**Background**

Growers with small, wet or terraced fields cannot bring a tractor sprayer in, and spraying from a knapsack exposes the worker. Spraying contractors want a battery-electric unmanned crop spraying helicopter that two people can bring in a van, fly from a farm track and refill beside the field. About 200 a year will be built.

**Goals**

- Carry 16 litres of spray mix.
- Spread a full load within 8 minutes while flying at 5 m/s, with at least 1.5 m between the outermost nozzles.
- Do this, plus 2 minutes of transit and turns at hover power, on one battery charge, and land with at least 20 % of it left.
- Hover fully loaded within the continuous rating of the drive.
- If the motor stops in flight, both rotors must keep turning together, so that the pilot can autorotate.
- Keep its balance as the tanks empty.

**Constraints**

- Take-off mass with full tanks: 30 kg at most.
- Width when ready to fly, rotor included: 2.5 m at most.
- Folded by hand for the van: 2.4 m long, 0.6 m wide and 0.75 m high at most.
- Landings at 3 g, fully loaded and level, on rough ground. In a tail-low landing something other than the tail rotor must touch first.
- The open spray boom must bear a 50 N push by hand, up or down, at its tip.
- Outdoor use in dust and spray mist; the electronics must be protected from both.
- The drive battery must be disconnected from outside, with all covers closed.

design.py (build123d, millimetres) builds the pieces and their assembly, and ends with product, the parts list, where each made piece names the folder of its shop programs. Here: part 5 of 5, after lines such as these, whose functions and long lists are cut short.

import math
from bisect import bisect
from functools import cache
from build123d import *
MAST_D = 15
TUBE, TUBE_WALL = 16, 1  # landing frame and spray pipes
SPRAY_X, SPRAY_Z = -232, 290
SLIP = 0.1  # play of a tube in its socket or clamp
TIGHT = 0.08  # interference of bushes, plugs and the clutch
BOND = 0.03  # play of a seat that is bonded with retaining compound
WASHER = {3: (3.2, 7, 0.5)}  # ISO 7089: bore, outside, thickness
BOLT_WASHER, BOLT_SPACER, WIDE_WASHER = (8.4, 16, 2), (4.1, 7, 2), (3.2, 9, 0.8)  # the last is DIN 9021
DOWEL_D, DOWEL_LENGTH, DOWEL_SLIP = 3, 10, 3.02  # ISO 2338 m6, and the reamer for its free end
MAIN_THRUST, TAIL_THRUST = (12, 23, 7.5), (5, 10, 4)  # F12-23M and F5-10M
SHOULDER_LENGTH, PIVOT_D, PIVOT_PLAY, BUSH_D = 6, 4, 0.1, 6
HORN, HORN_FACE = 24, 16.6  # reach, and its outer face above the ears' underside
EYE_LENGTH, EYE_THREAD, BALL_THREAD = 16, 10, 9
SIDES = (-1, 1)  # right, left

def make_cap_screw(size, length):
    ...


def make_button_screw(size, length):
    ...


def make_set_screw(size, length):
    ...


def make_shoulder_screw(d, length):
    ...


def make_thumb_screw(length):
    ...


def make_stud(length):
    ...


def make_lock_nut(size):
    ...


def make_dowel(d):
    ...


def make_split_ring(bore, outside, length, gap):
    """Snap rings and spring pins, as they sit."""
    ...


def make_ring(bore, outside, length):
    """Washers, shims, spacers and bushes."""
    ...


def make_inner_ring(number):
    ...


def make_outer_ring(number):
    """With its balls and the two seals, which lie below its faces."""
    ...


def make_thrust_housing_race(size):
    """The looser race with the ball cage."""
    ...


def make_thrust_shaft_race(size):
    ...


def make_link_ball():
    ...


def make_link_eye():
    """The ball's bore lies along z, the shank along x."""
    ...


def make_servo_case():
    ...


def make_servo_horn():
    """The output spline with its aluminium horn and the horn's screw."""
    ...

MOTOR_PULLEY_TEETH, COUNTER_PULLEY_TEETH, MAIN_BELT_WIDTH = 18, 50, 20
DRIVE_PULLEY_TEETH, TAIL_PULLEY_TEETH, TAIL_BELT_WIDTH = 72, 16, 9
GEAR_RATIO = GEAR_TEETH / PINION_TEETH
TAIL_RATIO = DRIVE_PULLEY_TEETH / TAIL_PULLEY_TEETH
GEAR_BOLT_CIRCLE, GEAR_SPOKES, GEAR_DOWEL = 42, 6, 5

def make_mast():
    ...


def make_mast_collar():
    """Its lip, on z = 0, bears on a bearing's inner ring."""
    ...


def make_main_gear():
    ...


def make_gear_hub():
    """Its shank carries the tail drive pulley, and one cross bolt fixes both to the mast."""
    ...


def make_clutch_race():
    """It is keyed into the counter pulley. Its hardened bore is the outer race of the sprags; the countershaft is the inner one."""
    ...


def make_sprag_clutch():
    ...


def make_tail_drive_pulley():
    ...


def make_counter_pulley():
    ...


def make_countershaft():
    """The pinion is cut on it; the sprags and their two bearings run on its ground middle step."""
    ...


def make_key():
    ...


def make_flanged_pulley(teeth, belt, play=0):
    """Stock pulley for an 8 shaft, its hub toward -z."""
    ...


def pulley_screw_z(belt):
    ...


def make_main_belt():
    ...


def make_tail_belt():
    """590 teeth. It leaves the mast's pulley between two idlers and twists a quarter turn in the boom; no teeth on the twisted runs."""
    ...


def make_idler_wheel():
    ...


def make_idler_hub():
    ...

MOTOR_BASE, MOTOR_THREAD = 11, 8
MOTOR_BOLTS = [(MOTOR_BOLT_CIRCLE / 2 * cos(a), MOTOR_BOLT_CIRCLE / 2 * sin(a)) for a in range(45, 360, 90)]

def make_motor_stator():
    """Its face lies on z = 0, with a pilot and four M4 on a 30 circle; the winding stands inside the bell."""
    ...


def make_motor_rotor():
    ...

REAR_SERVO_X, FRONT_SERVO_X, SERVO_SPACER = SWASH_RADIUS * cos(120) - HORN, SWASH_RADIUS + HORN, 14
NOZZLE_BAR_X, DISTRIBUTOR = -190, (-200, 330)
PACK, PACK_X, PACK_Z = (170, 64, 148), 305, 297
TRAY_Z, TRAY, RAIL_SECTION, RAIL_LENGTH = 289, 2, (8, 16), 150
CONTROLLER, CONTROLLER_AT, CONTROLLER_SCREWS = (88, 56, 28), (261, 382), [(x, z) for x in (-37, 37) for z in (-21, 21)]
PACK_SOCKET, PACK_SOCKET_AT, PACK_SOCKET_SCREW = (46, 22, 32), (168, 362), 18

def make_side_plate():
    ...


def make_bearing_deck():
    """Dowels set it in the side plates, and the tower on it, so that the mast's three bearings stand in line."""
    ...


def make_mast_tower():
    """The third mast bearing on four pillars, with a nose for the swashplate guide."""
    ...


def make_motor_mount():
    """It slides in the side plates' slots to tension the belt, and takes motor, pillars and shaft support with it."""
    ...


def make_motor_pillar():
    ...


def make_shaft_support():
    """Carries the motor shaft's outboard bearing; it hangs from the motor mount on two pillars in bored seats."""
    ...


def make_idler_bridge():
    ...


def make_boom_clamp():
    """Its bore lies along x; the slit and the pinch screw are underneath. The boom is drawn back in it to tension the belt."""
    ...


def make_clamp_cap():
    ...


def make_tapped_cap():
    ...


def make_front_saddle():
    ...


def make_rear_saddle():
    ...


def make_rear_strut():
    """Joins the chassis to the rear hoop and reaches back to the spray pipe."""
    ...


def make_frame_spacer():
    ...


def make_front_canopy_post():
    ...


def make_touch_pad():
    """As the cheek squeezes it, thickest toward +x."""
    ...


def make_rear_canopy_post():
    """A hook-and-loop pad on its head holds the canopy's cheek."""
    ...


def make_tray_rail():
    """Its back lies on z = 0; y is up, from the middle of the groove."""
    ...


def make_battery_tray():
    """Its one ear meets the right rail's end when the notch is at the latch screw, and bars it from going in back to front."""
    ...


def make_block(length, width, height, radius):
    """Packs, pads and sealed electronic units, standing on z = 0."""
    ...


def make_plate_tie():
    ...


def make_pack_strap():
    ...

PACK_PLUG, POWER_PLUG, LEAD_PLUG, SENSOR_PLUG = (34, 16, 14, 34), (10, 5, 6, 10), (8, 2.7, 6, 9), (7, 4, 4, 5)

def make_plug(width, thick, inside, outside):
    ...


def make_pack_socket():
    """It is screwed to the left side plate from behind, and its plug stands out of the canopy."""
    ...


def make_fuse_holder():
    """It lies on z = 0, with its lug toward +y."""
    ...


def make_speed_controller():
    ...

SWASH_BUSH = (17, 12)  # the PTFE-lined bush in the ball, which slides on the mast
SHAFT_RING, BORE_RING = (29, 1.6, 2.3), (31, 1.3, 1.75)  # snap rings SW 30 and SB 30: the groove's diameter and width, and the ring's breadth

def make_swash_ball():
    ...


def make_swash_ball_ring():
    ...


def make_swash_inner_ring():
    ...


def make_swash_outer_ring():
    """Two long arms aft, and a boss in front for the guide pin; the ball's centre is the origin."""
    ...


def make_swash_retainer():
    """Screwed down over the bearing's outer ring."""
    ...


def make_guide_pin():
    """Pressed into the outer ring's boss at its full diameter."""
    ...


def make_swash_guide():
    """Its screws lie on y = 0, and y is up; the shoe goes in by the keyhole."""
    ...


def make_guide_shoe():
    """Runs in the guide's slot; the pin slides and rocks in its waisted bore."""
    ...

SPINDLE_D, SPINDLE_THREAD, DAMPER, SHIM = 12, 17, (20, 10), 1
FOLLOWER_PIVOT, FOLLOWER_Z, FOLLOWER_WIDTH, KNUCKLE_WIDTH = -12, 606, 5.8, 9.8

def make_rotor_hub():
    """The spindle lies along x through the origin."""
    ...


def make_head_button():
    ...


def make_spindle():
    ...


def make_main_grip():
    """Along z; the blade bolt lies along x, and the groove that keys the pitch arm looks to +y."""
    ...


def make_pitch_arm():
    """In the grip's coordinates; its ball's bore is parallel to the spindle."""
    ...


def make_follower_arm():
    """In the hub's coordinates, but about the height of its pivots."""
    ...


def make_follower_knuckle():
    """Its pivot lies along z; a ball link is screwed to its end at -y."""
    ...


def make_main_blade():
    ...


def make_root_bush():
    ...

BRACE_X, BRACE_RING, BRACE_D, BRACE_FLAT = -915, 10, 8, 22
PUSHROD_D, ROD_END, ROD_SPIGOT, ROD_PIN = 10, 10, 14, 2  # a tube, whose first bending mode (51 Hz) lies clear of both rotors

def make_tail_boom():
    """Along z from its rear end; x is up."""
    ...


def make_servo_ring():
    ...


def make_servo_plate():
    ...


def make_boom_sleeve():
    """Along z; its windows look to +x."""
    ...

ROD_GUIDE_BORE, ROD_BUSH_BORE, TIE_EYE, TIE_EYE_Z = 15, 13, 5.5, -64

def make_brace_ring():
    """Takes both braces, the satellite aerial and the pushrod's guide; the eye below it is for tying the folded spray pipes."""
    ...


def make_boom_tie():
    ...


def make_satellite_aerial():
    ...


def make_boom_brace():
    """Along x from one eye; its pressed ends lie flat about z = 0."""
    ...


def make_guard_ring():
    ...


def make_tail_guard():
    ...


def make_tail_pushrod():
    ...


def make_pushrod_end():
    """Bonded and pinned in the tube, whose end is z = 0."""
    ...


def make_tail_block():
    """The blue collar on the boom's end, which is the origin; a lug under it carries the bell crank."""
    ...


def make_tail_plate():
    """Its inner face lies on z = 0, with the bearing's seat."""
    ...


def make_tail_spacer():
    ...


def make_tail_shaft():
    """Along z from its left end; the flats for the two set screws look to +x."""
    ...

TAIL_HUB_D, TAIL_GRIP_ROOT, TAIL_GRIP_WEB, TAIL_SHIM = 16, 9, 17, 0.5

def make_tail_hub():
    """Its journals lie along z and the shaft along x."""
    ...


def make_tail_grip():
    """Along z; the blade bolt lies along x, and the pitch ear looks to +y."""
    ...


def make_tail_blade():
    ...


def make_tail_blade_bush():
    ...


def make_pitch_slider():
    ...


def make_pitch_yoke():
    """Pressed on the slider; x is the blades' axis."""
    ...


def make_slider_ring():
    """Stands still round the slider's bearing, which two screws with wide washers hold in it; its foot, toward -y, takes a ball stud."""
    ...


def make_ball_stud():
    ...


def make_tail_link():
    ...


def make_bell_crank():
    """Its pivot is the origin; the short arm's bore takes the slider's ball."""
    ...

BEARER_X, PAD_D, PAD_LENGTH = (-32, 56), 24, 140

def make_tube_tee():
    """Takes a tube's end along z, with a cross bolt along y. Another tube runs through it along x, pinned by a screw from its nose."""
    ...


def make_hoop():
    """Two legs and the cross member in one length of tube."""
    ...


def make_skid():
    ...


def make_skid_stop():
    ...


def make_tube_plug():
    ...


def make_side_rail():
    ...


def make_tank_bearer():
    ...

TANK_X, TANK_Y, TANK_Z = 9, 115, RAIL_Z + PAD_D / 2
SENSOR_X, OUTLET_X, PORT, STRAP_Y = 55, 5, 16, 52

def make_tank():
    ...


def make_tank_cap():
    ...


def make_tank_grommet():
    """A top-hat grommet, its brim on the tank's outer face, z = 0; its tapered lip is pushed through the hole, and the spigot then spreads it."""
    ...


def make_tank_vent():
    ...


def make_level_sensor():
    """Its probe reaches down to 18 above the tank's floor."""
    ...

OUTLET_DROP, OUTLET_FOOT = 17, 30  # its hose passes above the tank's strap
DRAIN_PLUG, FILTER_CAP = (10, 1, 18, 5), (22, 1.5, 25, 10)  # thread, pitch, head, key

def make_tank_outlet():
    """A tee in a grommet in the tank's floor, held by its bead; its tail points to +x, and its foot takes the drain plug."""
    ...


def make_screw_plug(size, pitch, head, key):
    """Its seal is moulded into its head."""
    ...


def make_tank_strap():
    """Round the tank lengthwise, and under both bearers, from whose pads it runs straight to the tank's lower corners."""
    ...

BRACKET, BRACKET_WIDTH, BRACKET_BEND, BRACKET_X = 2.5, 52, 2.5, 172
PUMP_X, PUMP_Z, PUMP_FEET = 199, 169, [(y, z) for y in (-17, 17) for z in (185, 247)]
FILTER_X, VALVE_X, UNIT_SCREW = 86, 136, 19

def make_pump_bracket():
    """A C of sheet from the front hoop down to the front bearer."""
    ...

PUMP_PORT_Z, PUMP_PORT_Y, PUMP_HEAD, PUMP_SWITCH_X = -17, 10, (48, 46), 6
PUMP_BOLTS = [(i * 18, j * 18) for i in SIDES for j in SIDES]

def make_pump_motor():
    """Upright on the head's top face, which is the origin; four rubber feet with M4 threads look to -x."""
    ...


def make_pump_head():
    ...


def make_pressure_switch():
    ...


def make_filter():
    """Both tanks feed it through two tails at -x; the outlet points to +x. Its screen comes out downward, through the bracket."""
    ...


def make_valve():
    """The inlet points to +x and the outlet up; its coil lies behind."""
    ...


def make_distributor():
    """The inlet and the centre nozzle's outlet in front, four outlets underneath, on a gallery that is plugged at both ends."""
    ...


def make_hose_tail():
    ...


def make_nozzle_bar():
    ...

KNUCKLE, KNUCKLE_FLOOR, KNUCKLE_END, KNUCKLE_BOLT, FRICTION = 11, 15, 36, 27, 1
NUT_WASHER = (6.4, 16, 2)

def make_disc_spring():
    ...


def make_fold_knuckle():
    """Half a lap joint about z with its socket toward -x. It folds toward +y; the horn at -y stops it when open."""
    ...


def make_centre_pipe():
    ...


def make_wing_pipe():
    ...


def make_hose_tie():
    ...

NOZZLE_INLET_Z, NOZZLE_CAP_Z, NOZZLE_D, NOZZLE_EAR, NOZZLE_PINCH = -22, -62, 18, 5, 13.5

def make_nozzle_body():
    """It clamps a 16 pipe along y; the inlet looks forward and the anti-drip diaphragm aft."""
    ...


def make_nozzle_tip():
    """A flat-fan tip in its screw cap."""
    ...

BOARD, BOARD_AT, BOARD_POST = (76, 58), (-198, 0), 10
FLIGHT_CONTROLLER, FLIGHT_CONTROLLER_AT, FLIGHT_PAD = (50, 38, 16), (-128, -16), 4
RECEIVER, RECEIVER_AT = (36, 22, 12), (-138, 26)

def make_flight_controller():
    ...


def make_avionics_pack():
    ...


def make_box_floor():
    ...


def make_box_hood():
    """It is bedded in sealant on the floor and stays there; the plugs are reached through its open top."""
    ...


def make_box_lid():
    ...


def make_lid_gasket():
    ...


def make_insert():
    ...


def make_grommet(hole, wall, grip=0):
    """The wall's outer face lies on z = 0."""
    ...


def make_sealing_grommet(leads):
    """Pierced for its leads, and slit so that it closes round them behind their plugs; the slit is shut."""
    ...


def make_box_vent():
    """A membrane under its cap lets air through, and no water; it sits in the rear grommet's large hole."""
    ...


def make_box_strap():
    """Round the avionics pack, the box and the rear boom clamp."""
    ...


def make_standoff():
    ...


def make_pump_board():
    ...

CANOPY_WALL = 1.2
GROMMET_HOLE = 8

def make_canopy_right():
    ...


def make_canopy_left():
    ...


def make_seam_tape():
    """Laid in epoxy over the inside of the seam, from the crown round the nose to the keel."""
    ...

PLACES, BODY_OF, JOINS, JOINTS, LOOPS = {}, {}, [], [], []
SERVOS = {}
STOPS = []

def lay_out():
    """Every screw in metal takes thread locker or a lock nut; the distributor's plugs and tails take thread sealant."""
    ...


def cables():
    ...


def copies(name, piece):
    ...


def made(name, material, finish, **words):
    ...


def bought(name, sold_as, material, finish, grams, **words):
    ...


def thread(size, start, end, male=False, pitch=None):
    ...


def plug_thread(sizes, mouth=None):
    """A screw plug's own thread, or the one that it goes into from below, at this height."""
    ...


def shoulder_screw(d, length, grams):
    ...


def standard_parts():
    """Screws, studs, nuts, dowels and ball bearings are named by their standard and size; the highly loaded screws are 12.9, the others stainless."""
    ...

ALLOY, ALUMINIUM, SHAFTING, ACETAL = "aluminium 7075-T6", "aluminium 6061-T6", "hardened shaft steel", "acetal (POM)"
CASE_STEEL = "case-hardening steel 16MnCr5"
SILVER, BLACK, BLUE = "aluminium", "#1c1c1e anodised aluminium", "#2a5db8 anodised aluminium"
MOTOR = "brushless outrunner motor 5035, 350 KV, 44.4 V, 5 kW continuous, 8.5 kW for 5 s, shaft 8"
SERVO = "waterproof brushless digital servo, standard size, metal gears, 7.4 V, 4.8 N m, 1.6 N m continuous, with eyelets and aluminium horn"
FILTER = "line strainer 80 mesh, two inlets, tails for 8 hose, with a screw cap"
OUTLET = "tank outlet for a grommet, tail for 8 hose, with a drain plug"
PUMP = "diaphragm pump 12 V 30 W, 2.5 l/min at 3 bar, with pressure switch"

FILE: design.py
def pieces():
    return {
        **made("Canopy right", "ABS", "white paint", flexible=True), **made("Canopy left", "ABS", "white paint", flexible=True),
        **made("Side plate", ALLOY, BLACK), **made("Bearing deck", ALLOY, SILVER), **made("Mast tower", ALLOY, SILVER),
        **made("Motor mount", ALLOY, SILVER), **made("Shaft support", ALLOY, SILVER), **made("Motor pillar", ALUMINIUM, SILVER),
        **made("Idler bridge", ALLOY, SILVER),
        **made("Boom clamp", ALLOY, BLACK), **made("Front saddle", ALLOY, SILVER), **made("Rear saddle", ALLOY, SILVER),
        **made("Rear strut", ALLOY, SILVER), **made("Frame spacer", ALUMINIUM, SILVER),
        **made("Front canopy post", ALUMINIUM, SILVER), **made("Rear canopy post", ALUMINIUM, SILVER),
        **made("Tray rail", ALUMINIUM, BLACK), **made("Battery tray", ALLOY, BLACK),
        **made("Mast", SHAFTING, "steel"), **made("Mast collar", ALLOY, SILVER),
        **made("Main gear", "PA6-GF30", "black plastic"), **made("Gear hub", ALLOY, SILVER),
        **made("Countershaft", CASE_STEEL, "blackened steel"),
        **made("Counter pulley", ALLOY, SILVER), **made("Tail drive pulley", ALLOY, SILVER),
        **made("Swash inner ring", ALLOY, SILVER), **made("Swash outer ring", ALLOY, BLUE), **made("Swash retainer", ALLOY, BLUE),
        **made("Guide pin", "alloy steel 42CrMo4", "nickel"), **made("Swash guide", ACETAL, "black plastic"),
        **made("Guide shoe", "brass C360", "brass"), **made("Rotor hub", ALLOY, SILVER), **made("Head button", ALLOY, BLUE), **made("Spindle", SHAFTING, "steel"),
        **made("Main grip", ALLOY, BLUE), **made("Pitch arm", ALLOY, SILVER),
        **made("Follower arm", ALLOY, SILVER), **made("Follower knuckle", ACETAL, "black plastic"),
        **bought("Main blade", "carbon main rotor blade 1000 x 80, root 17, hole 12, nose-weighted, one of a balanced pair, 1800 rpm", "carbon fibre", "light grey paint", 430),
        **bought("Tail blade", "carbon tail rotor blade 160 x 42, root 6, hole 6, one of a balanced pair, 8000 rpm", "carbon fibre", "dark grey plastic", 16),
        **made("Root bush", ALLOY, SILVER), **made("Tail blade bush", ALLOY, SILVER),
        **made("Tail boom", ALUMINIUM, BLACK), **made("Boom brace", "aluminium 5052-H32", BLACK),
        **made("Boom sleeve", ALUMINIUM, SILVER), **made("Servo ring", ALLOY, SILVER), **made("Servo plate", ALLOY, SILVER),
        **made("Brace ring", ALLOY, SILVER), **made("Guard ring", ALLOY, SILVER), **made("Tail guard", ALUMINIUM, SILVER),
        **made("Tail pushrod", ALUMINIUM, BLACK), **made("Pushrod end", ALLOY, BLACK),
        **made("Tail block", ALLOY, BLUE), **made("Tail plate", ALLOY, BLUE), **made("Tail spacer", ALUMINIUM, SILVER),
        **made("Tail shaft", SHAFTING, "steel"), **made("Tail hub", "alloy steel 42CrMo4", "nickel"),
        **made("Tail grip", ALLOY, SILVER),
        **made("Pitch slider", "phosphor bronze", "bronze"), **made("Pitch yoke", ALLOY, SILVER), **made("Slider ring", ALLOY, SILVER),
        **made("Tail link", ACETAL, "black plastic"), **made("Bell crank", ALLOY, BLACK),
        **made("Hoop", ALUMINIUM, SILVER), **made("Skid", ALUMINIUM, SILVER), **made("Side rail", ALUMINIUM, SILVER),
        **made("Tank bearer", ALUMINIUM, SILVER), **made("Tube tee", ALLOY, SILVER), **made("Clamp cap", ALLOY, SILVER), **made("Tapped cap", ALLOY, SILVER),
        **made("Tank", "HDPE", "#efe8d8 plastic"),
        **bought("Tank cap", "canister screw cap 53 x 5 with a foam liner and a hole for a breather", "hdpe", "yellow plastic", 18),
        **made("Pump bracket", "aluminium 5052-H32", SILVER), **made("Distributor", ALUMINIUM, BLACK), **made("Nozzle bar", ALUMINIUM, SILVER),
        **made("Centre pipe", ALUMINIUM, BLACK), **made("Wing pipe", ALLOY, BLACK), **made("Fold knuckle", ALLOY, SILVER),
        **made("Box floor", ALLOY, BLACK), **made("Box hood", "PA12", "#e8bd98 paint"), **made("Box lid", "PA12", "#e8bd98 paint"),
        **made("Pump board", "FR4", "green"),
        **made("Clutch race", CASE_STEEL, "blackened steel"),
        **standard_parts(),
        "Insert": {"bought": "INSERT M3x4"},
        **bought("Friction washer", "friction washer of phenolic fabric 8.3 x 20 x 1", "bakelite", "brown plastic", 0.4),
        **bought("Disc spring", "disc spring DIN 2093 A, 16 x 8.2 x 0.9, 1010 N, free height 1.25", "stainless spring steel 301", "stainless steel", 1.05),
        **bought("Spring pin", "slotted spring pin ISO 8752 2 x 10, heavy duty, 2.82 kN", "stainless spring steel 301", "stainless steel", 0.15, flexible=True),
        **bought("Shaft snap ring", "snap ring SW 30 x 1.5 for a shaft, groove 29 x 1.6", "stainless spring steel 301", "stainless steel", 2.5, flexible=True),
        **bought("Bore snap ring", "snap ring SB 30 x 1.2 for a bore, groove 31 x 1.3", "stainless spring steel 301", "stainless steel", 1.4, flexible=True),
        **bought("Motor stator", MOTOR, "aluminium", BLACK, 450, threads=[thread(4, (x, y, 0), (x, y, MOTOR_THREAD)) for x, y in MOTOR_BOLTS]),
        **bought("Motor rotor", MOTOR, "steel", "blackened steel", 270),
        **bought("Speed controller", "brushless speed controller 60 V 200 A with governor, potted, IP65", "aluminium", BLACK, 290,
                 threads=[thread(3, (x, y, 0), (x, y, 7)) for x, y in CONTROLLER_SCREWS]),
        **bought("Flight pack", "lithium polymer pack 44.4 V 14 Ah 15C with protection and thermistor", "lithium cells", "dark grey plastic", 3400),
        **bought("Avionics pack", "lithium polymer pack 7.4 V 4 Ah with protection and thermistor", "lithium cells", "#1565c0 plastic", 195),
        **bought("Flight controller", "helicopter flight controller with inertial unit and servo rail, 7.4 V 3 W, with three regulated 5 V sensor ports", "aluminium", BLACK, 45),
        **bought("Radio receiver", "radio receiver 2.4 GHz, 7.4 V 0.4 W", "abs", "black plastic", 12),
        **bought("Satellite aerial", "satellite receiver with compass, 5 V 0.4 W, M5 stud", "abs", "white plastic", 30, threads=[thread(5, (0, 0, 0), (0, 0, -6), True)]),
        **bought("Servo case", SERVO, "aluminium", SILVER, 75),
        **bought("Servo horn", SERVO, "aluminium", SILVER, 5, threads=[thread(3, (HORN, 0, HORN_FACE), (HORN, 0, HORN_FACE - 4))]),
        **bought("Servo spacer", "aluminium spacer 2.7 x 5 x 14", "aluminium", SILVER, 0.5),
        **bought("Link eye", "ball link M3, ball 7", "aluminium", BLACK, 1.2, threads=[thread(3, (EYE_LENGTH, 0, 0), (EYE_LENGTH - EYE_THREAD, 0, 0))]),
        **bought("Link ball", "ball link M3, ball 7", "stainless steel", "stainless steel", 1.1),
        **bought("Swash ball", "spherical plain bearing GE17C, 17 x 30 x 14", "stainless steel", "chrome", 22),
        **bought("Swash ball ring", "spherical plain bearing GE17C, 17 x 30 x 14", "stainless steel", "stainless steel", 17),
        **bought("Swash bush", "wrapped composite bush 15 x 17 x 12, PTFE lined", "bronze", "bronze", 4.5),
        **bought("Guide bush", "plastic plain bush 13 x 15 x 10", "acetal", "black plastic", 0.6),
        **bought("Ball stud", "ball stud M3, ball 6, hardened", "bearing steel", "chrome", 1.6, threads=[thread(3, (0, 0, 0), (0, 0, -5), True)]),
        **bought("Pivot bush", "sintered bronze bush 4 x 6 x 5.8", "sintered bronze", "bronze", 0.6),
        **shoulder_screw(4, 6, 1.7), **shoulder_screw(4, 10, 2.1), **shoulder_screw(4, 16, 2.7), **shoulder_screw(5, 6, 3.4),
        **shoulder_screw(8, 25, 17), **shoulder_screw(8, 35, 21),
        **bought("Bolt washer", "hardened washer 8.4 x 16 x 2", "stainless steel", "stainless steel", 2.3),
        **bought("Bolt spacer", "spacer 4.1 x 7 x 2", "stainless steel", "stainless steel", 0.4),
        **bought("Wide washer", "washer DIN 9021, 3.2 x 9 x 0.8", "stainless steel", "stainless steel", 0.35),
        **bought("Fuse holder", "in-line holder with a mini blade fuse 58 V 5 A", "pa6", "black plastic", 8),
        **bought("Touch pad", "self-adhesive hook-and-loop coin 20, both halves", "fabric", "black fabric", 0.5),
        **{name: part for kind, length in (("Plate", 140), ("Boom", 200), ("Hose", 140))
           for name, part in bought(f"{kind} tie", f"cable tie 3.6 x {length}, nylon, 180 N", "pa66", "black plastic", 0.7, flexible=True).items()},
        **bought("Thumb screw M4x10", "knurled thumb screw M4 x 10, low, head 16 x 3.5, with locking patch", "stainless steel", "stainless steel", 6, threads=[thread(4, (0, 0, 0), (0, 0, -10), True)]),
        **bought("Main thrust housing race", "thrust ball bearing F12-23M, 12 x 23 x 7.5", "bearing steel", "chrome", 8),
        **bought("Main thrust shaft race", "thrust ball bearing F12-23M, 12 x 23 x 7.5", "bearing steel", "chrome", 4),
        **bought("Tail thrust housing race", "thrust ball bearing F5-10M, 5 x 10 x 4", "bearing steel", "chrome", 0.8),
        **bought("Tail thrust shaft race", "thrust ball bearing F5-10M, 5 x 10 x 4", "bearing steel", "chrome", 0.4),
        **bought("Sprag clutch", "sprag clutch insert 15 x 23 x 12, 20 N m, with two 2 mm side washers", "bearing steel", "steel", 22),
        **bought("Damper", "polyurethane damper bush 12 x 20 x 10, 90 Shore A", "rubber", "black rubber", 2.4),
        **bought("Shim 12", "shim ring 12 x 16 x 1", "steel", "steel", 0.7), **bought("Shim 8", "shim ring 8 x 11 x 1", "steel", "steel", 0.3),
        **bought("Shim 5", "shim ring 5 x 7 x 0.5", "steel", "steel", 0.1), **bought("Spindle washer", "hardened washer 8.4 x 16 x 1.6", "steel", "steel", 1.8),
        **bought("Spacer ring 15", "shim ring 15 x 20 x 2", "steel", "steel", 2.1), **bought("Spacer ring 10", "shim ring 10 x 17 x 2", "steel", "steel", 2.3),
        **bought("Spacer ring 8", "aluminium spacer 8.1 x 11 x 8", "aluminium", SILVER, 1), **bought("Key", "parallel key DIN 6885 A 3 x 3 x 18", "steel C45", "steel", 1.2),
        **bought("Motor pulley", "timing pulley HTD 5M, 18 teeth, 20 mm belt, bore 8", "aluminium", SILVER, 38,
                 threads=[thread(4, (4, 0, pulley_screw_z(MAIN_BELT_WIDTH)), (8.5, 0, pulley_screw_z(MAIN_BELT_WIDTH)))]),
        **bought("Tail pulley", "timing pulley HTD 5M, 16 teeth, 9 mm belt, bore 8", "aluminium", SILVER, 18,
                 threads=[thread(4, (4, 0, pulley_screw_z(TAIL_BELT_WIDTH)), (8.5, 0, pulley_screw_z(TAIL_BELT_WIDTH)))]),
        **bought("Main belt", "timing belt HTD 5M, 20 wide, endless, 350 long", "rubber", "black rubber", 24, flexible=True),
        **bought("Tail belt", "timing belt HTD 5M, 9 wide, joined to a loop of 2950", "rubber", "black rubber", 90, flexible=True),
        **bought("Idler hub", "smooth flanged idler pulley 18 x 10 with ball bearings, bore 4", "stainless steel", "stainless steel", 4),
        **bought("Idler wheel", "smooth flanged idler pulley 18 x 10 with ball bearings, bore 4", "aluminium", SILVER, 8),
        **bought("Pump motor", PUMP, "steel", "black paint", 300, threads=[thread(4, (x, y, 0), (x, y, 6)) for x, y in PUMP_BOLTS]
                 + [thread(4, (BRACKET_X - PUMP_X, y, z - PUMP_Z), (BRACKET_X - PUMP_X + 9, y, z - PUMP_Z)) for y, z in PUMP_FEET]),
        **bought("Pump head", PUMP, "pp", "grey plastic", 100, threads=[thread(8, (PUMP_SWITCH_X, 0, -PUMP_HEAD[1]), (PUMP_SWITCH_X, 0, 9 - PUMP_HEAD[1]))]),
        **bought("Pressure switch", PUMP, "pp", "black plastic", 20, threads=[thread(8, (0, 0, 0), (0, 0, 8), True)]),
        **bought("Filter", FILTER, "pp", "black plastic", 26, threads=[plug_thread(FILTER_CAP, 0)] + [thread(3, (0, s * UNIT_SCREW, 0), (0, s * UNIT_SCREW, 6)) for s in SIDES]),
        **bought("Filter cap", FILTER, "pp", "black plastic", 4, threads=[plug_thread(FILTER_CAP)]),
        **bought("Valve", "solenoid valve 12 V 4 W, normally shut, with hose tails", "pp", "black plastic", 60, threads=[thread(3, (0, s * UNIT_SCREW, 0), (0, s * UNIT_SCREW, 6)) for s in SIDES]),
        **bought("Nozzle body", "anti-drip nozzle body with clamp for a 16 pipe, tail for 4 hose", "acetal", "black plastic", 22,
                 threads=[thread(NOZZLE_D, (0, 0, NOZZLE_CAP_Z), (0, 0, NOZZLE_CAP_Z + 8), True, 1.5), thread(3, (-0.75, 0, NOZZLE_PINCH), (-NOZZLE_EAR, 0, NOZZLE_PINCH))]),
        **bought("Nozzle tip", "flat-fan tip 110-015 in its cap, 0.48 l/min at 2 bar", "acetal", "#2f9c8c plastic", 5, threads=[thread(NOZZLE_D, (0, 0, 0), (0, 0, 7), pitch=1.5)]),
        **bought("Pack plug", "anti-spark battery plug, angled, keyed, 8 mm pins, 60 V 200 A", "pa6", "yellow plastic", 32),
        **bought("Pack socket", "battery socket for a panel, keyed, 8 mm pins, 60 V 200 A", "pa6", "black plastic", 36,
                 threads=[thread(3, (s * PACK_SOCKET_SCREW, 0, 0), (s * PACK_SOCKET_SCREW, 0, 7)) for s in SIDES]),
        **bought("Sensor plug", "sensor plug, four pins, keyed and latched, 1 A", "pa6", "white plastic", 0.2),
        **bought("Power plug", "battery plug XT30, keyed, 15 A, 30 A for seconds", "pa6", "yellow plastic", 1),
        **bought("Lead plug", "servo plug, three pins, keyed, 5 A", "pa6", "black plastic", 0.4),
        **bought("Hose tail", "hose tail M5 for 4 hose", "stainless steel", "stainless steel", 1.5, threads=[thread(5, (0, 0, 0), (0, 0, -4), True)]),
        **bought("Tank outlet", OUTLET, "acetal", "black plastic", 9, threads=[plug_thread(DRAIN_PLUG, -OUTLET_FOOT)]),
        **bought("Drain plug", OUTLET, "acetal", "black plastic", 2.5, threads=[plug_thread(DRAIN_PLUG)]),
        **bought("Tank vent", "tank breather with splash valve", "pp", "black plastic", 8),
        **bought("Level sensor", "capacitive level probe 160, 5 V", "pp", "black plastic", 20),
        **bought("Tank strap", "webbing strap 20 wide with hook-and-loop end", "webbing", "light grey fabric", 12, flexible=True),
        **bought("Pack strap", "webbing strap 25 wide with hook-and-loop end", "webbing", "black fabric", 10, flexible=True),
        **bought("Box strap", "webbing strap 26 wide with hook-and-loop end", "webbing", "#3a2a24 fabric", 8, flexible=True),
        **bought("Bearer pad", "foam rubber sleeve 15 x 24 x 140", "foam", "black rubber", 4), **bought("Pack pad", "foam pad 160 x 48 x 6", "foam", "black rubber", 5),
        **bought("Damping pad", "adhesive damping foam 50 x 38 x 4", "foam", "black rubber", 2),
        **bought("Skid stop", "rubber skid stop 16 x 26 x 26", "rubber EPDM", "white rubber", 9), **bought("Tube plug", "ribbed plug for 16 x 1 tube", "ldpe", "grey plastic", 1),
        **bought("Cable grommet", "split sealing grommet for a 16 mm hole, three leads, 1.5 mm panel", "rubber EPDM", "black rubber", 1.7, flexible=True),
        **bought("Loom grommet", "split sealing grommet for a 16 mm hole, four leads, 1.5 mm panel", "rubber EPDM", "black rubber", 1.7, flexible=True),
        **bought("Box vent", "push-in membrane vent, stem 4, IP67", "pa6", "black plastic", 0.3),
        **bought("Lid gasket", "closed-cell EPDM foam tape 10 x 1.5", "foam", "black rubber", 1, flexible=True),
        **bought("Seam tape", "glass fibre tape 20 wide, laid in epoxy", "fabric", "white fabric", 22, flexible=True),
        **bought("Canopy grommet", "rubber grommet for an 8 mm hole, 8 x 5, 1 mm panel", "rubber", "white rubber", 0.5, flexible=True),
        **bought("Tank grommet", "top-hat tank grommet for a 16 mm hole, 16 x 12, 2 mm wall", "rubber FKM", "black rubber", 1.5, flexible=True),
        **bought("Canopy washer", "nylon washer 5.3 x 12 x 2", "pa66", "white plastic", 0.2),
        **bought("Thick washer", "thick washer 6.4 x 16 x 2", "stainless steel", "stainless steel", 2.7),
        **bought("Standoff", "hexagon standoff M3 x 10", "aluminium", SILVER, 0.5, threads=[thread(3, (0, 0, 0), (0, 0, BOARD_POST))]),
    }


if __name__ == "__main__":
    order = lay_out()
    assembly = Compound(children=[
        *copies("Canopy right", make_canopy_right()),  # Canopy right
        *copies("Canopy left", make_canopy_left()),  # Canopy left
        *copies("Side plate", make_side_plate()),  # Side plate
        *copies("Bearing deck", make_bearing_deck()),  # Bearing deck
        *copies("Mast tower", make_mast_tower()),  # Mast tower
        *copies("Motor mount", make_motor_mount()),  # Motor mount
        *copies("Shaft support", make_shaft_support()),  # Shaft support
        *copies("Motor pillar", make_motor_pillar()),  # Motor pillar
        *copies("Idler bridge", make_idler_bridge()),  # Idler bridge
        *copies("Boom clamp", make_boom_clamp()),  # Boom clamp
        *copies("Front saddle", make_front_saddle()),  # Front saddle
        *copies("Rear saddle", make_rear_saddle()),  # Rear saddle
        *copies("Rear strut", make_rear_strut()),  # Rear strut
        *copies("Frame spacer", make_frame_spacer()),  # Frame spacer
        *copies("Front canopy post", make_front_canopy_post()),  # Front canopy post
        *copies("Rear canopy post", make_rear_canopy_post()),  # Rear canopy post
        *copies("Tray rail", make_tray_rail()),  # Tray rail
        *copies("Battery tray", make_battery_tray()),  # Battery tray
        *copies("Mast", make_mast()),  # Mast
        *copies("Mast collar", make_mast_collar()),  # Mast collar
        *copies("Main gear", make_main_gear()),  # Main gear
        *copies("Gear hub", make_gear_hub()),  # Gear hub
        *copies("Countershaft", make_countershaft()),  # Countershaft
        *copies("Clutch race", make_clutch_race()),  # Clutch race
        *copies("Counter pulley", make_counter_pulley()),  # Counter pulley
        *copies("Tail drive pulley", make_tail_drive_pulley()),  # Tail drive pulley
        *copies("Swash inner ring", make_swash_inner_ring()),  # Swash inner ring
        *copies("Swash outer ring", make_swash_outer_ring()),  # Swash outer ring
        *copies("Swash retainer", make_swash_retainer()),  # Swash retainer
        *copies("Guide pin", make_guide_pin()),  # Guide pin
        *copies("Swash guide", make_swash_guide()),  # Swash guide
        *copies("Guide shoe", make_guide_shoe()),  # Guide shoe
        *copies("Rotor hub", make_rotor_hub()),  # Rotor hub
        *copies("Head button", make_head_button()),  # Head button
        *copies("Spindle", make_spindle()),  # Spindle
        *copies("Main grip", make_main_grip()),  # Main grip
        *copies("Pitch arm", make_pitch_arm()),  # Pitch arm
        *copies("Follower arm", make_follower_arm()),  # Follower arm
        *copies("Follower knuckle", make_follower_knuckle()),  # Follower knuckle
        *copies("Main blade", make_main_blade()),  # Main blade
        *copies("Root bush", make_root_bush()),  # Root bush
        *copies("Tail boom", make_tail_boom()),  # Tail boom
        *copies("Boom brace", make_boom_brace()),  # Boom brace
        *copies("Boom sleeve", make_boom_sleeve()),  # Boom sleeve
        *copies("Servo ring", make_servo_ring()),  # Servo ring
        *copies("Servo plate", make_servo_plate()),  # Servo plate
        *copies("Brace ring", make_brace_ring()),  # Brace ring
        *copies("Guard ring", make_guard_ring()),  # Guard ring
        *copies("Tail guard", make_tail_guard()),  # Tail guard
        *copies("Tail pushrod", make_tail_pushrod()),  # Tail pushrod
        *copies("Pushrod end", make_pushrod_end()),  # Pushrod end
        *copies("Tail block", make_tail_block()),  # Tail block
        *copies("Tail plate", make_tail_plate()),  # Tail plate
        *copies("Tail spacer", make_tail_spacer()),  # Tail spacer
        *copies("Tail shaft", make_tail_shaft()),  # Tail shaft
        *copies("Tail hub", make_tail_hub()),  # Tail hub
        *copies("Tail grip", make_tail_grip()),  # Tail grip
        *copies("Tail blade", make_tail_blade()),  # Tail blade
        *copies("Tail blade bush", make_tail_blade_bush()),  # Tail blade bush
        *copies("Pitch slider", make_pitch_slider()),  # Pitch slider
        *copies("Pitch yoke", make_pitch_yoke()),  # Pitch yoke
        *copies("Slider ring", make_slider_ring()),  # Slider ring
        *copies("Tail link", make_tail_link()),  # Tail link
        *copies("Bell crank", make_bell_crank()),  # Bell crank
        *copies("Hoop", make_hoop()),  # Hoop
        *copies("Skid", make_skid()),  # Skid
        *copies("Side rail", make_side_rail()),  # Side rail
        *copies("Tank bearer", make_tank_bearer()),  # Tank bearer
        *copies("Tube tee", make_tube_tee()),  # Tube tee
        *copies("Clamp cap", make_clamp_cap()),  # Clamp cap
        *copies("Tapped cap", make_tapped_cap()),  # Tapped cap
        *copies("Tank", make_tank()),  # Tank
        *copies("Pump bracket", make_pump_bracket()),  # Pump bracket
        *copies("Distributor", make_distributor()),  # Distributor
        *copies("Nozzle bar", make_nozzle_bar()),  # Nozzle bar
        *copies("Centre pipe", make_centre_pipe()),  # Centre pipe
        *copies("Wing pipe", make_wing_pipe()),  # Wing pipe
        *copies("Fold knuckle", make_fold_knuckle()),  # Fold knuckle
        *copies("Box floor", make_box_floor()),  # Box floor
        *copies("Box hood", make_box_hood()),  # Box hood
        *copies("Box lid", make_box_lid()),  # Box lid
        *copies("Pump board", make_pump_board()),  # Pump board
        *copies("Avionics pack", make_avionics_pack()),  # Avionics pack
        *copies("Ball stud", make_ball_stud()),  # Ball stud
        *copies("Bearer pad", make_ring(TUBE - 1, PAD_D, PAD_LENGTH)),  # Bearer pad
        *copies("Boom tie", make_boom_tie()),  # Boom tie
        *copies("Box strap", make_box_strap()),  # Box strap
        *copies("Box vent", make_box_vent()),  # Box vent
        *copies("Cable grommet", make_sealing_grommet(3)),  # Cable grommet
        *copies("Canopy grommet", make_grommet(GROMMET_HOLE, CANOPY_WALL)),  # Canopy grommet
        *copies("Damper", make_ring(SPINDLE_D - TIGHT, DAMPER[0] + TIGHT, DAMPER[1])),  # Damper
        *copies("Damping pad", make_block(*FLIGHT_CONTROLLER[:2], FLIGHT_PAD, 0.5)),  # Damping pad
        *copies("Drain plug", make_screw_plug(*DRAIN_PLUG)),  # Drain plug
        *copies("Filter", make_filter()),  # Filter
        *copies("Filter cap", make_screw_plug(*FILTER_CAP)),  # Filter cap
        *copies("Flight controller", make_flight_controller()),  # Flight controller
        *copies("Flight pack", make_block(*PACK, 5)),  # Flight pack
        *copies("Fuse holder", make_fuse_holder()),  # Fuse holder
        *copies("Guide bush", make_ring(ROD_BUSH_BORE, ROD_GUIDE_BORE + TIGHT, BRACE_RING)),  # Guide bush
        *copies("Hose tail", make_hose_tail()),  # Hose tail
        *copies("Hose tie", make_hose_tie()),  # Hose tie
        *copies("Idler hub", make_idler_hub()),  # Idler hub
        *copies("Idler wheel", make_idler_wheel()),  # Idler wheel
        *copies("Insert", make_insert()),  # Insert
        *copies("Key", make_key()),  # Key
        *copies("Lead plug", make_plug(*LEAD_PLUG)),  # Lead plug
        *copies("Level sensor", make_level_sensor()),  # Level sensor
        *copies("Lid gasket", make_lid_gasket()),  # Lid gasket
        *copies("Link ball", make_link_ball()),  # Link ball
        *copies("Link eye", make_link_eye()),  # Link eye
        *copies("Loom grommet", make_sealing_grommet(4)),  # Loom grommet
        *copies("Main belt", make_main_belt()),  # Main belt
        *copies("Main thrust housing race", make_thrust_housing_race(MAIN_THRUST)),  # Main thrust housing race
        *copies("Main thrust shaft race", make_thrust_shaft_race(MAIN_THRUST)),  # Main thrust shaft race
        *copies("Motor pulley", make_flanged_pulley(MOTOR_PULLEY_TEETH, MAIN_BELT_WIDTH, BOND)),  # Motor pulley
        *copies("Motor rotor", make_motor_rotor()),  # Motor rotor
        *copies("Motor stator", make_motor_stator()),  # Motor stator
        *copies("Nozzle body", make_nozzle_body()),  # Nozzle body
        *copies("Nozzle tip", make_nozzle_tip()),  # Nozzle tip
        *copies("Pack pad", make_block(160, 48, PACK_Z - TRAY_Z - TRAY, 0.5)),  # Pack pad
        *copies("Pack plug", make_plug(*PACK_PLUG)),  # Pack plug
        *copies("Pack socket", make_pack_socket()),  # Pack socket
        *copies("Pack strap", make_pack_strap()),  # Pack strap
        *copies("Pivot bush", make_ring(PIVOT_D + 0.04, BUSH_D + TIGHT / 2, FOLLOWER_WIDTH)),  # Pivot bush
        *copies("Plate tie", make_plate_tie()),  # Plate tie
        *copies("Power plug", make_plug(*POWER_PLUG)),  # Power plug
        *copies("Pressure switch", make_pressure_switch()),  # Pressure switch
        *copies("Pump head", make_pump_head()),  # Pump head
        *copies("Pump motor", make_pump_motor()),  # Pump motor
        *copies("Radio receiver", make_block(*RECEIVER, 1.5)),  # Radio receiver
        *copies("Satellite aerial", make_satellite_aerial()),  # Satellite aerial
        *copies("Seam tape", make_seam_tape()),  # Seam tape
        *copies("Sensor plug", make_plug(*SENSOR_PLUG)),  # Sensor plug
        *copies("Servo case", make_servo_case()),  # Servo case
        *copies("Servo horn", make_servo_horn()),  # Servo horn
        *copies("Servo spacer", make_ring(2.7, 5, SERVO_SPACER)),  # Servo spacer
        *copies("Shim 12", make_ring(12.05, 16, SHIM)),  # Shim 12
        *copies("Shim 5", make_ring(5.05, 7, TAIL_SHIM)),  # Shim 5
        *copies("Shim 8", make_ring(8.05, 11, 1)),  # Shim 8
        *copies("Skid stop", make_skid_stop()),  # Skid stop
        *copies("Spacer ring 10", make_ring(10.05, 17, 2)),  # Spacer ring 10
        *copies("Spacer ring 15", make_ring(15.05, 20, 2)),  # Spacer ring 15
        *copies("Spacer ring 8", make_ring(8.1, 11, 8)),  # Spacer ring 8
        *copies("Speed controller", make_speed_controller()),  # Speed controller
        *copies("Sprag clutch", make_sprag_clutch()),  # Sprag clutch
        *copies("Standoff", make_standoff()),  # Standoff
        *copies("Swash ball", make_swash_ball()),  # Swash ball
        *copies("Swash ball ring", make_swash_ball_ring()),  # Swash ball ring
        *copies("Swash bush", make_ring(MAST_D + 0.05, SWASH_BUSH[0] + TIGHT / 2, SWASH_BUSH[1])),  # Swash bush
        *copies("Tail belt", make_tail_belt()),  # Tail belt
        *copies("Tail pulley", make_flanged_pulley(TAIL_PULLEY_TEETH, TAIL_BELT_WIDTH)),  # Tail pulley
        *copies("Tail thrust housing race", make_thrust_housing_race(TAIL_THRUST)),  # Tail thrust housing race
        *copies("Tail thrust shaft race", make_thrust_shaft_race(TAIL_THRUST)),  # Tail thrust shaft race
        *copies("Tank cap", make_tank_cap()),  # Tank cap
        *copies("Tank grommet", make_tank_grommet()),  # Tank grommet
        *copies("Tank outlet", make_tank_outlet()),  # Tank outlet
        *copies("Tank strap", make_tank_strap()),  # Tank strap
        *copies("Tank vent", make_tank_vent()),  # Tank vent
        *copies("Touch pad", make_touch_pad()),  # Touch pad
        *copies("Tube plug", make_tube_plug()),  # Tube plug
        *copies("Valve", make_valve()),  # Valve
        *copies("Bearing 6002 inner ring", make_inner_ring("6002")),  # Bearing 6002 inner ring
        *copies("Bearing 6002 outer ring", make_outer_ring("6002")),  # Bearing 6002 outer ring
        *copies("Bearing 6800 inner ring", make_inner_ring("6800")),  # Bearing 6800 inner ring
        *copies("Bearing 6800 outer ring", make_outer_ring("6800")),  # Bearing 6800 outer ring
        *copies("Bearing 6802 inner ring", make_inner_ring("6802")),  # Bearing 6802 inner ring
        *copies("Bearing 6802 outer ring", make_outer_ring("6802")),  # Bearing 6802 outer ring
        *copies("Bearing 6806 inner ring", make_inner_ring("6806")),  # Bearing 6806 inner ring
        *copies("Bearing 6806 outer ring", make_outer_ring("6806")),  # Bearing 6806 outer ring
        *copies("Bearing 685 inner ring", make_inner_ring("685")),  # Bearing 685 inner ring
        *copies("Bearing 685 outer ring", make_outer_ring("685")),  # Bearing 685 outer ring
        *copies("Bearing 688 inner ring", make_inner_ring("688")),  # Bearing 688 inner ring
        *copies("Bearing 688 outer ring", make_outer_ring("688")),  # Bearing 688 outer ring
        *copies("Bearing 6900 inner ring", make_inner_ring("6900")),  # Bearing 6900 inner ring
        *copies("Bearing 6900 outer ring", make_outer_ring("6900")),  # Bearing 6900 outer ring
        *copies("Bearing 6901 inner ring", make_inner_ring("6901")),  # Bearing 6901 inner ring
        *copies("Bearing 6901 outer ring", make_outer_ring("6901")),  # Bearing 6901 outer ring
        *copies("Bolt spacer", make_ring(*BOLT_SPACER)),  # Bolt spacer
        *copies("Bolt washer", make_ring(*BOLT_WASHER)),  # Bolt washer
        *copies("Bore snap ring", make_split_ring(BORE_RING[0] - 2 * BORE_RING[2], BORE_RING[0], BORE_RING[1] - SLIP, 5)),  # Bore snap ring
        *copies("Button screw M2.5x20", make_button_screw(2.5, 20)),  # Button screw M2.5x20
        *copies("Button screw M2.5x5", make_button_screw(2.5, 5)),  # Button screw M2.5x5
        *copies("Button screw M3x10", make_button_screw(3, 10)),  # Button screw M3x10
        *copies("Button screw M3x12", make_button_screw(3, 12)),  # Button screw M3x12
        *copies("Button screw M3x25", make_button_screw(3, 25)),  # Button screw M3x25
        *copies("Button screw M3x6", make_button_screw(3, 6)),  # Button screw M3x6
        *copies("Button screw M3x8", make_button_screw(3, 8)),  # Button screw M3x8
        *copies("Button screw M4x10", make_button_screw(4, 10)),  # Button screw M4x10
        *copies("Button screw M4x12", make_button_screw(4, 12)),  # Button screw M4x12
        *copies("Button screw M4x25", make_button_screw(4, 25)),  # Button screw M4x25
        *copies("Button screw M4x6", make_button_screw(4, 6)),  # Button screw M4x6
        *copies("Button screw M4x8", make_button_screw(4, 8)),  # Button screw M4x8
        *copies("Canopy washer", make_ring(5.3, 12, 2)),  # Canopy washer
        *copies("Cap screw M3x10", make_cap_screw(3, 10)),  # Cap screw M3x10
        *copies("Cap screw M3x12", make_cap_screw(3, 12)),  # Cap screw M3x12
        *copies("Cap screw M3x20", make_cap_screw(3, 20)),  # Cap screw M3x20
        *copies("Cap screw M3x6", make_cap_screw(3, 6)),  # Cap screw M3x6
        *copies("Cap screw M4x16", make_cap_screw(4, 16)),  # Cap screw M4x16
        *copies("Cap screw M4x20", make_cap_screw(4, 20)),  # Cap screw M4x20
        *copies("Cap screw M4x25", make_cap_screw(4, 25)),  # Cap screw M4x25
        *copies("Cap screw M4x30", make_cap_screw(4, 30)),  # Cap screw M4x30
        *copies("Cap screw M4x35", make_cap_screw(4, 35)),  # Cap screw M4x35
        *copies("Cap screw M4x50", make_cap_screw(4, 50)),  # Cap screw M4x50
        *copies("Cap screw M4x55", make_cap_screw(4, 55)),  # Cap screw M4x55
        *copies("Cap screw M8x16", make_cap_screw(8, 16)),  # Cap screw M8x16

        *copies("Disc spring", make_disc_spring()),  # Disc spring
        *copies("Dowel 3x10", make_dowel(DOWEL_D)),  # Dowel 3x10
        *copies("Dowel 5x10", make_dowel(GEAR_DOWEL)),  # Dowel 5x10
        *copies("Friction washer", make_ring(8.3, 20, FRICTION)),  # Friction washer
        *copies("Lock nut M3", make_lock_nut(3)),  # Lock nut M3
        *copies("Lock nut M4", make_lock_nut(4)),  # Lock nut M4
        *copies("Lock nut M6", make_lock_nut(6)),  # Lock nut M6
        *copies("Set screw M4x5", make_set_screw(4, 5)),  # Set screw M4x5
        *copies("Set screw M5x5", make_set_screw(5, 5)),  # Set screw M5x5
        *copies("Shaft snap ring", make_split_ring(SHAFT_RING[0], SHAFT_RING[0] + 2 * SHAFT_RING[2], SHAFT_RING[1] - SLIP, 3)),  # Shaft snap ring
        *copies("Shoulder screw 4x10", make_shoulder_screw(4, 10)),  # Shoulder screw 4x10
        *copies("Shoulder screw 4x16", make_shoulder_screw(4, 16)),  # Shoulder screw 4x16
        *copies("Shoulder screw 4x6", make_shoulder_screw(4, 6)),  # Shoulder screw 4x6
        *copies("Shoulder screw 5x6", make_shoulder_screw(5, 6)),  # Shoulder screw 5x6
        *copies("Shoulder screw 8x25", make_shoulder_screw(8, 25)),  # Shoulder screw 8x25
        *copies("Shoulder screw 8x35", make_shoulder_screw(8, 35)),  # Shoulder screw 8x35
        *copies("Spindle washer", make_ring(8.4, 16, 1.6)),  # Spindle washer
        *copies("Spring pin", make_split_ring(ROD_PIN - 0.8, ROD_PIN, PUSHROD_D, 0.25)),  # Spring pin
        *copies("Stud M3x16", make_stud(16)),  # Stud M3x16
        *copies("Stud M3x40", make_stud(40)),  # Stud M3x40
        *copies("Stud M3x55", make_stud(55)),  # Stud M3x55
        *copies("Thick washer", make_ring(*NUT_WASHER)),  # Thick washer
        *copies("Thumb screw M4x10", make_thumb_screw(10)),  # Thumb screw M4x10
        *copies("Washer M3", make_ring(*WASHER[3])),  # Washer M3
        *copies("Wide washer", make_ring(*WIDE_WASHER)),  # Wide washer
    ])
    product = {
        "name": "Unmanned crop spraying helicopter",
        "yearly": 200,
        "pieces": pieces(),
        "bodies": {body: [name for name in BODY_OF if BODY_OF[name] == body] for body in dict.fromkeys(["frame", *BODY_OF.values()])},
        "joins": JOINS,
        "joints": JOINTS,
        "loops": LOOPS,
        "stops": STOPS,
        "couples": [
            # The drive with its freewheel locked; on the overrun, counter pulley, main belt and motor stand, and gears and both rotors turn on
            {"follows": "countershaft", "drive": "rotor", "ratio": -GEAR_RATIO, "between": ["Countershaft-1", "Main gear-1"]},
            {"follows": "motor", "drive": "countershaft", "between": ["Motor pulley-1", "Counter pulley-1"], "belt": "Main belt-1"},
            {"follows": "tail rotor", "drive": "rotor", "ratio": TAIL_RATIO, "between": ["Tail pulley-1", "Tail drive pulley-1"], "belt": "Tail belt-1"},
            # The idlers run on the belt's back; it isn't crossed
            *[{"follows": name, "drive": "rotor", "between": [f"Idler wheel-{k}", "Tail drive pulley-1"], "belt": "Tail belt-1", "crossed": True}
              for k, name in ((1, "right idler"), (2, "left idler"))],
        ],
        # The motor gives 3 N m at 110 A and 5 at 185 A, through 10 to 1; at 12,800 rpm its back EMF is 36.6 V, which leaves the governor 7.8 V.
        # A servo is rated at a third of its stall torque
        "drives": [{"joint": "rotor", "by": ["Motor stator-1", "Motor rotor-1"], "rated": 28, "peak": 47, "speed": 1280 * 6},
                   *[{"joint": name, "by": parts, "rated": 1.6, "peak": 4.8, "speed": 460} for name, parts in SERVOS.items()]],
        "tools": [{"on": f"Tank-{k}", "at": [TANK_X, s * TANK_Y, TANK_Z + 95], "payload_kg": 8} for k, s in enumerate(SIDES, 1)],
        "balances": True,
        # 44.4 V from the flight pack (50.4 charged), 90 A in a loaded hover and 185 A for seconds: two 6.5 leads to the 200 A anti-spark plug, and two from its
        #   socket to the speed controller, which drives the motor by three 6.5 phase leads and governs it from their back EMF (no brake, no encoder);
        #   from there a red 4 twin lead runs through a 5 A in-line fuse to the pump board, which has its own 3 A fuse.
        # 12 V 5 A from the pump board's converter: the pump (2.5 A, pulsed) by a red 4 twin lead and the valve (0.35 A) by a 3 twin lead, each on its own MOSFET.
        #   The board's plugs are of four series, so that no lead fits another's socket: feed Micro-Fit (5 A), pump VH (10 A), valve XA (3 A), spray channel XH.
        # 5 V 0.1 A from the pump board's regulator: its processor, which reads the spray channel from the flight controller by a 2.5 lead.
        # 7.4 V from the avionics pack, 3 A and 18 A for seconds: a red 4 twin lead to the flight controller, whose rail feeds and commands the four servos
        #   (4.2 A each at stall), the throttle input and the receiver, each by its own 2.5 three-core lead and keyed plug.
        # 5 V 0.3 A from the flight controller's own regulator, on its three sensor ports: the aerial and both level probes, each by a 2.5 four-core lead
        #   and a four-pin plug that doesn't fit the servo rail.
        # Stop: the transmitter's throttle cut, or a lost link, stops motor and pump; on the ground the pack plug is pulled, from outside the canopy.
        "cables": cables(),
        "order": order,
        "show": [
            {"move": {"right wing": 60, "left wing": 60}, "seconds": 0.7},
            {"move": {"right wing": 0, "left wing": 0}, "seconds": 0.7},
            {"move": {"rotor": 180, "front servo": 12, "left servo": -12, "right servo": 12, "tail servo": 20}, "seconds": 1.2},
            {"move": {"rotor": 720, "front servo": -12, "left servo": -12, "right servo": 12, "tail servo": -20}, "seconds": 1.4, "steady": True},
            {"move": {"rotor": 1260, "front servo": 6, "left servo": 12, "right servo": 18, "tail servo": 10}, "seconds": 1.2, "steady": True},
            {"move": {"rotor": 1800, "front servo": 0, "left servo": 0, "right servo": 0, "tail servo": 0}, "seconds": 1.2, "steady": True},
        ],
        "spec": {"grams": 12800, "volts": 44.4, "watts": 3500,
                 "flows": [{"of": "water", "bar": 3, "bore": 1, "in": [TANK_X + OUTLET_X, -TANK_Y, TANK_Z + 2], "out": [NOZZLE_BAR_X, 0, SPRAY_Z + NOZZLE_CAP_Z - 10]}]},
    }
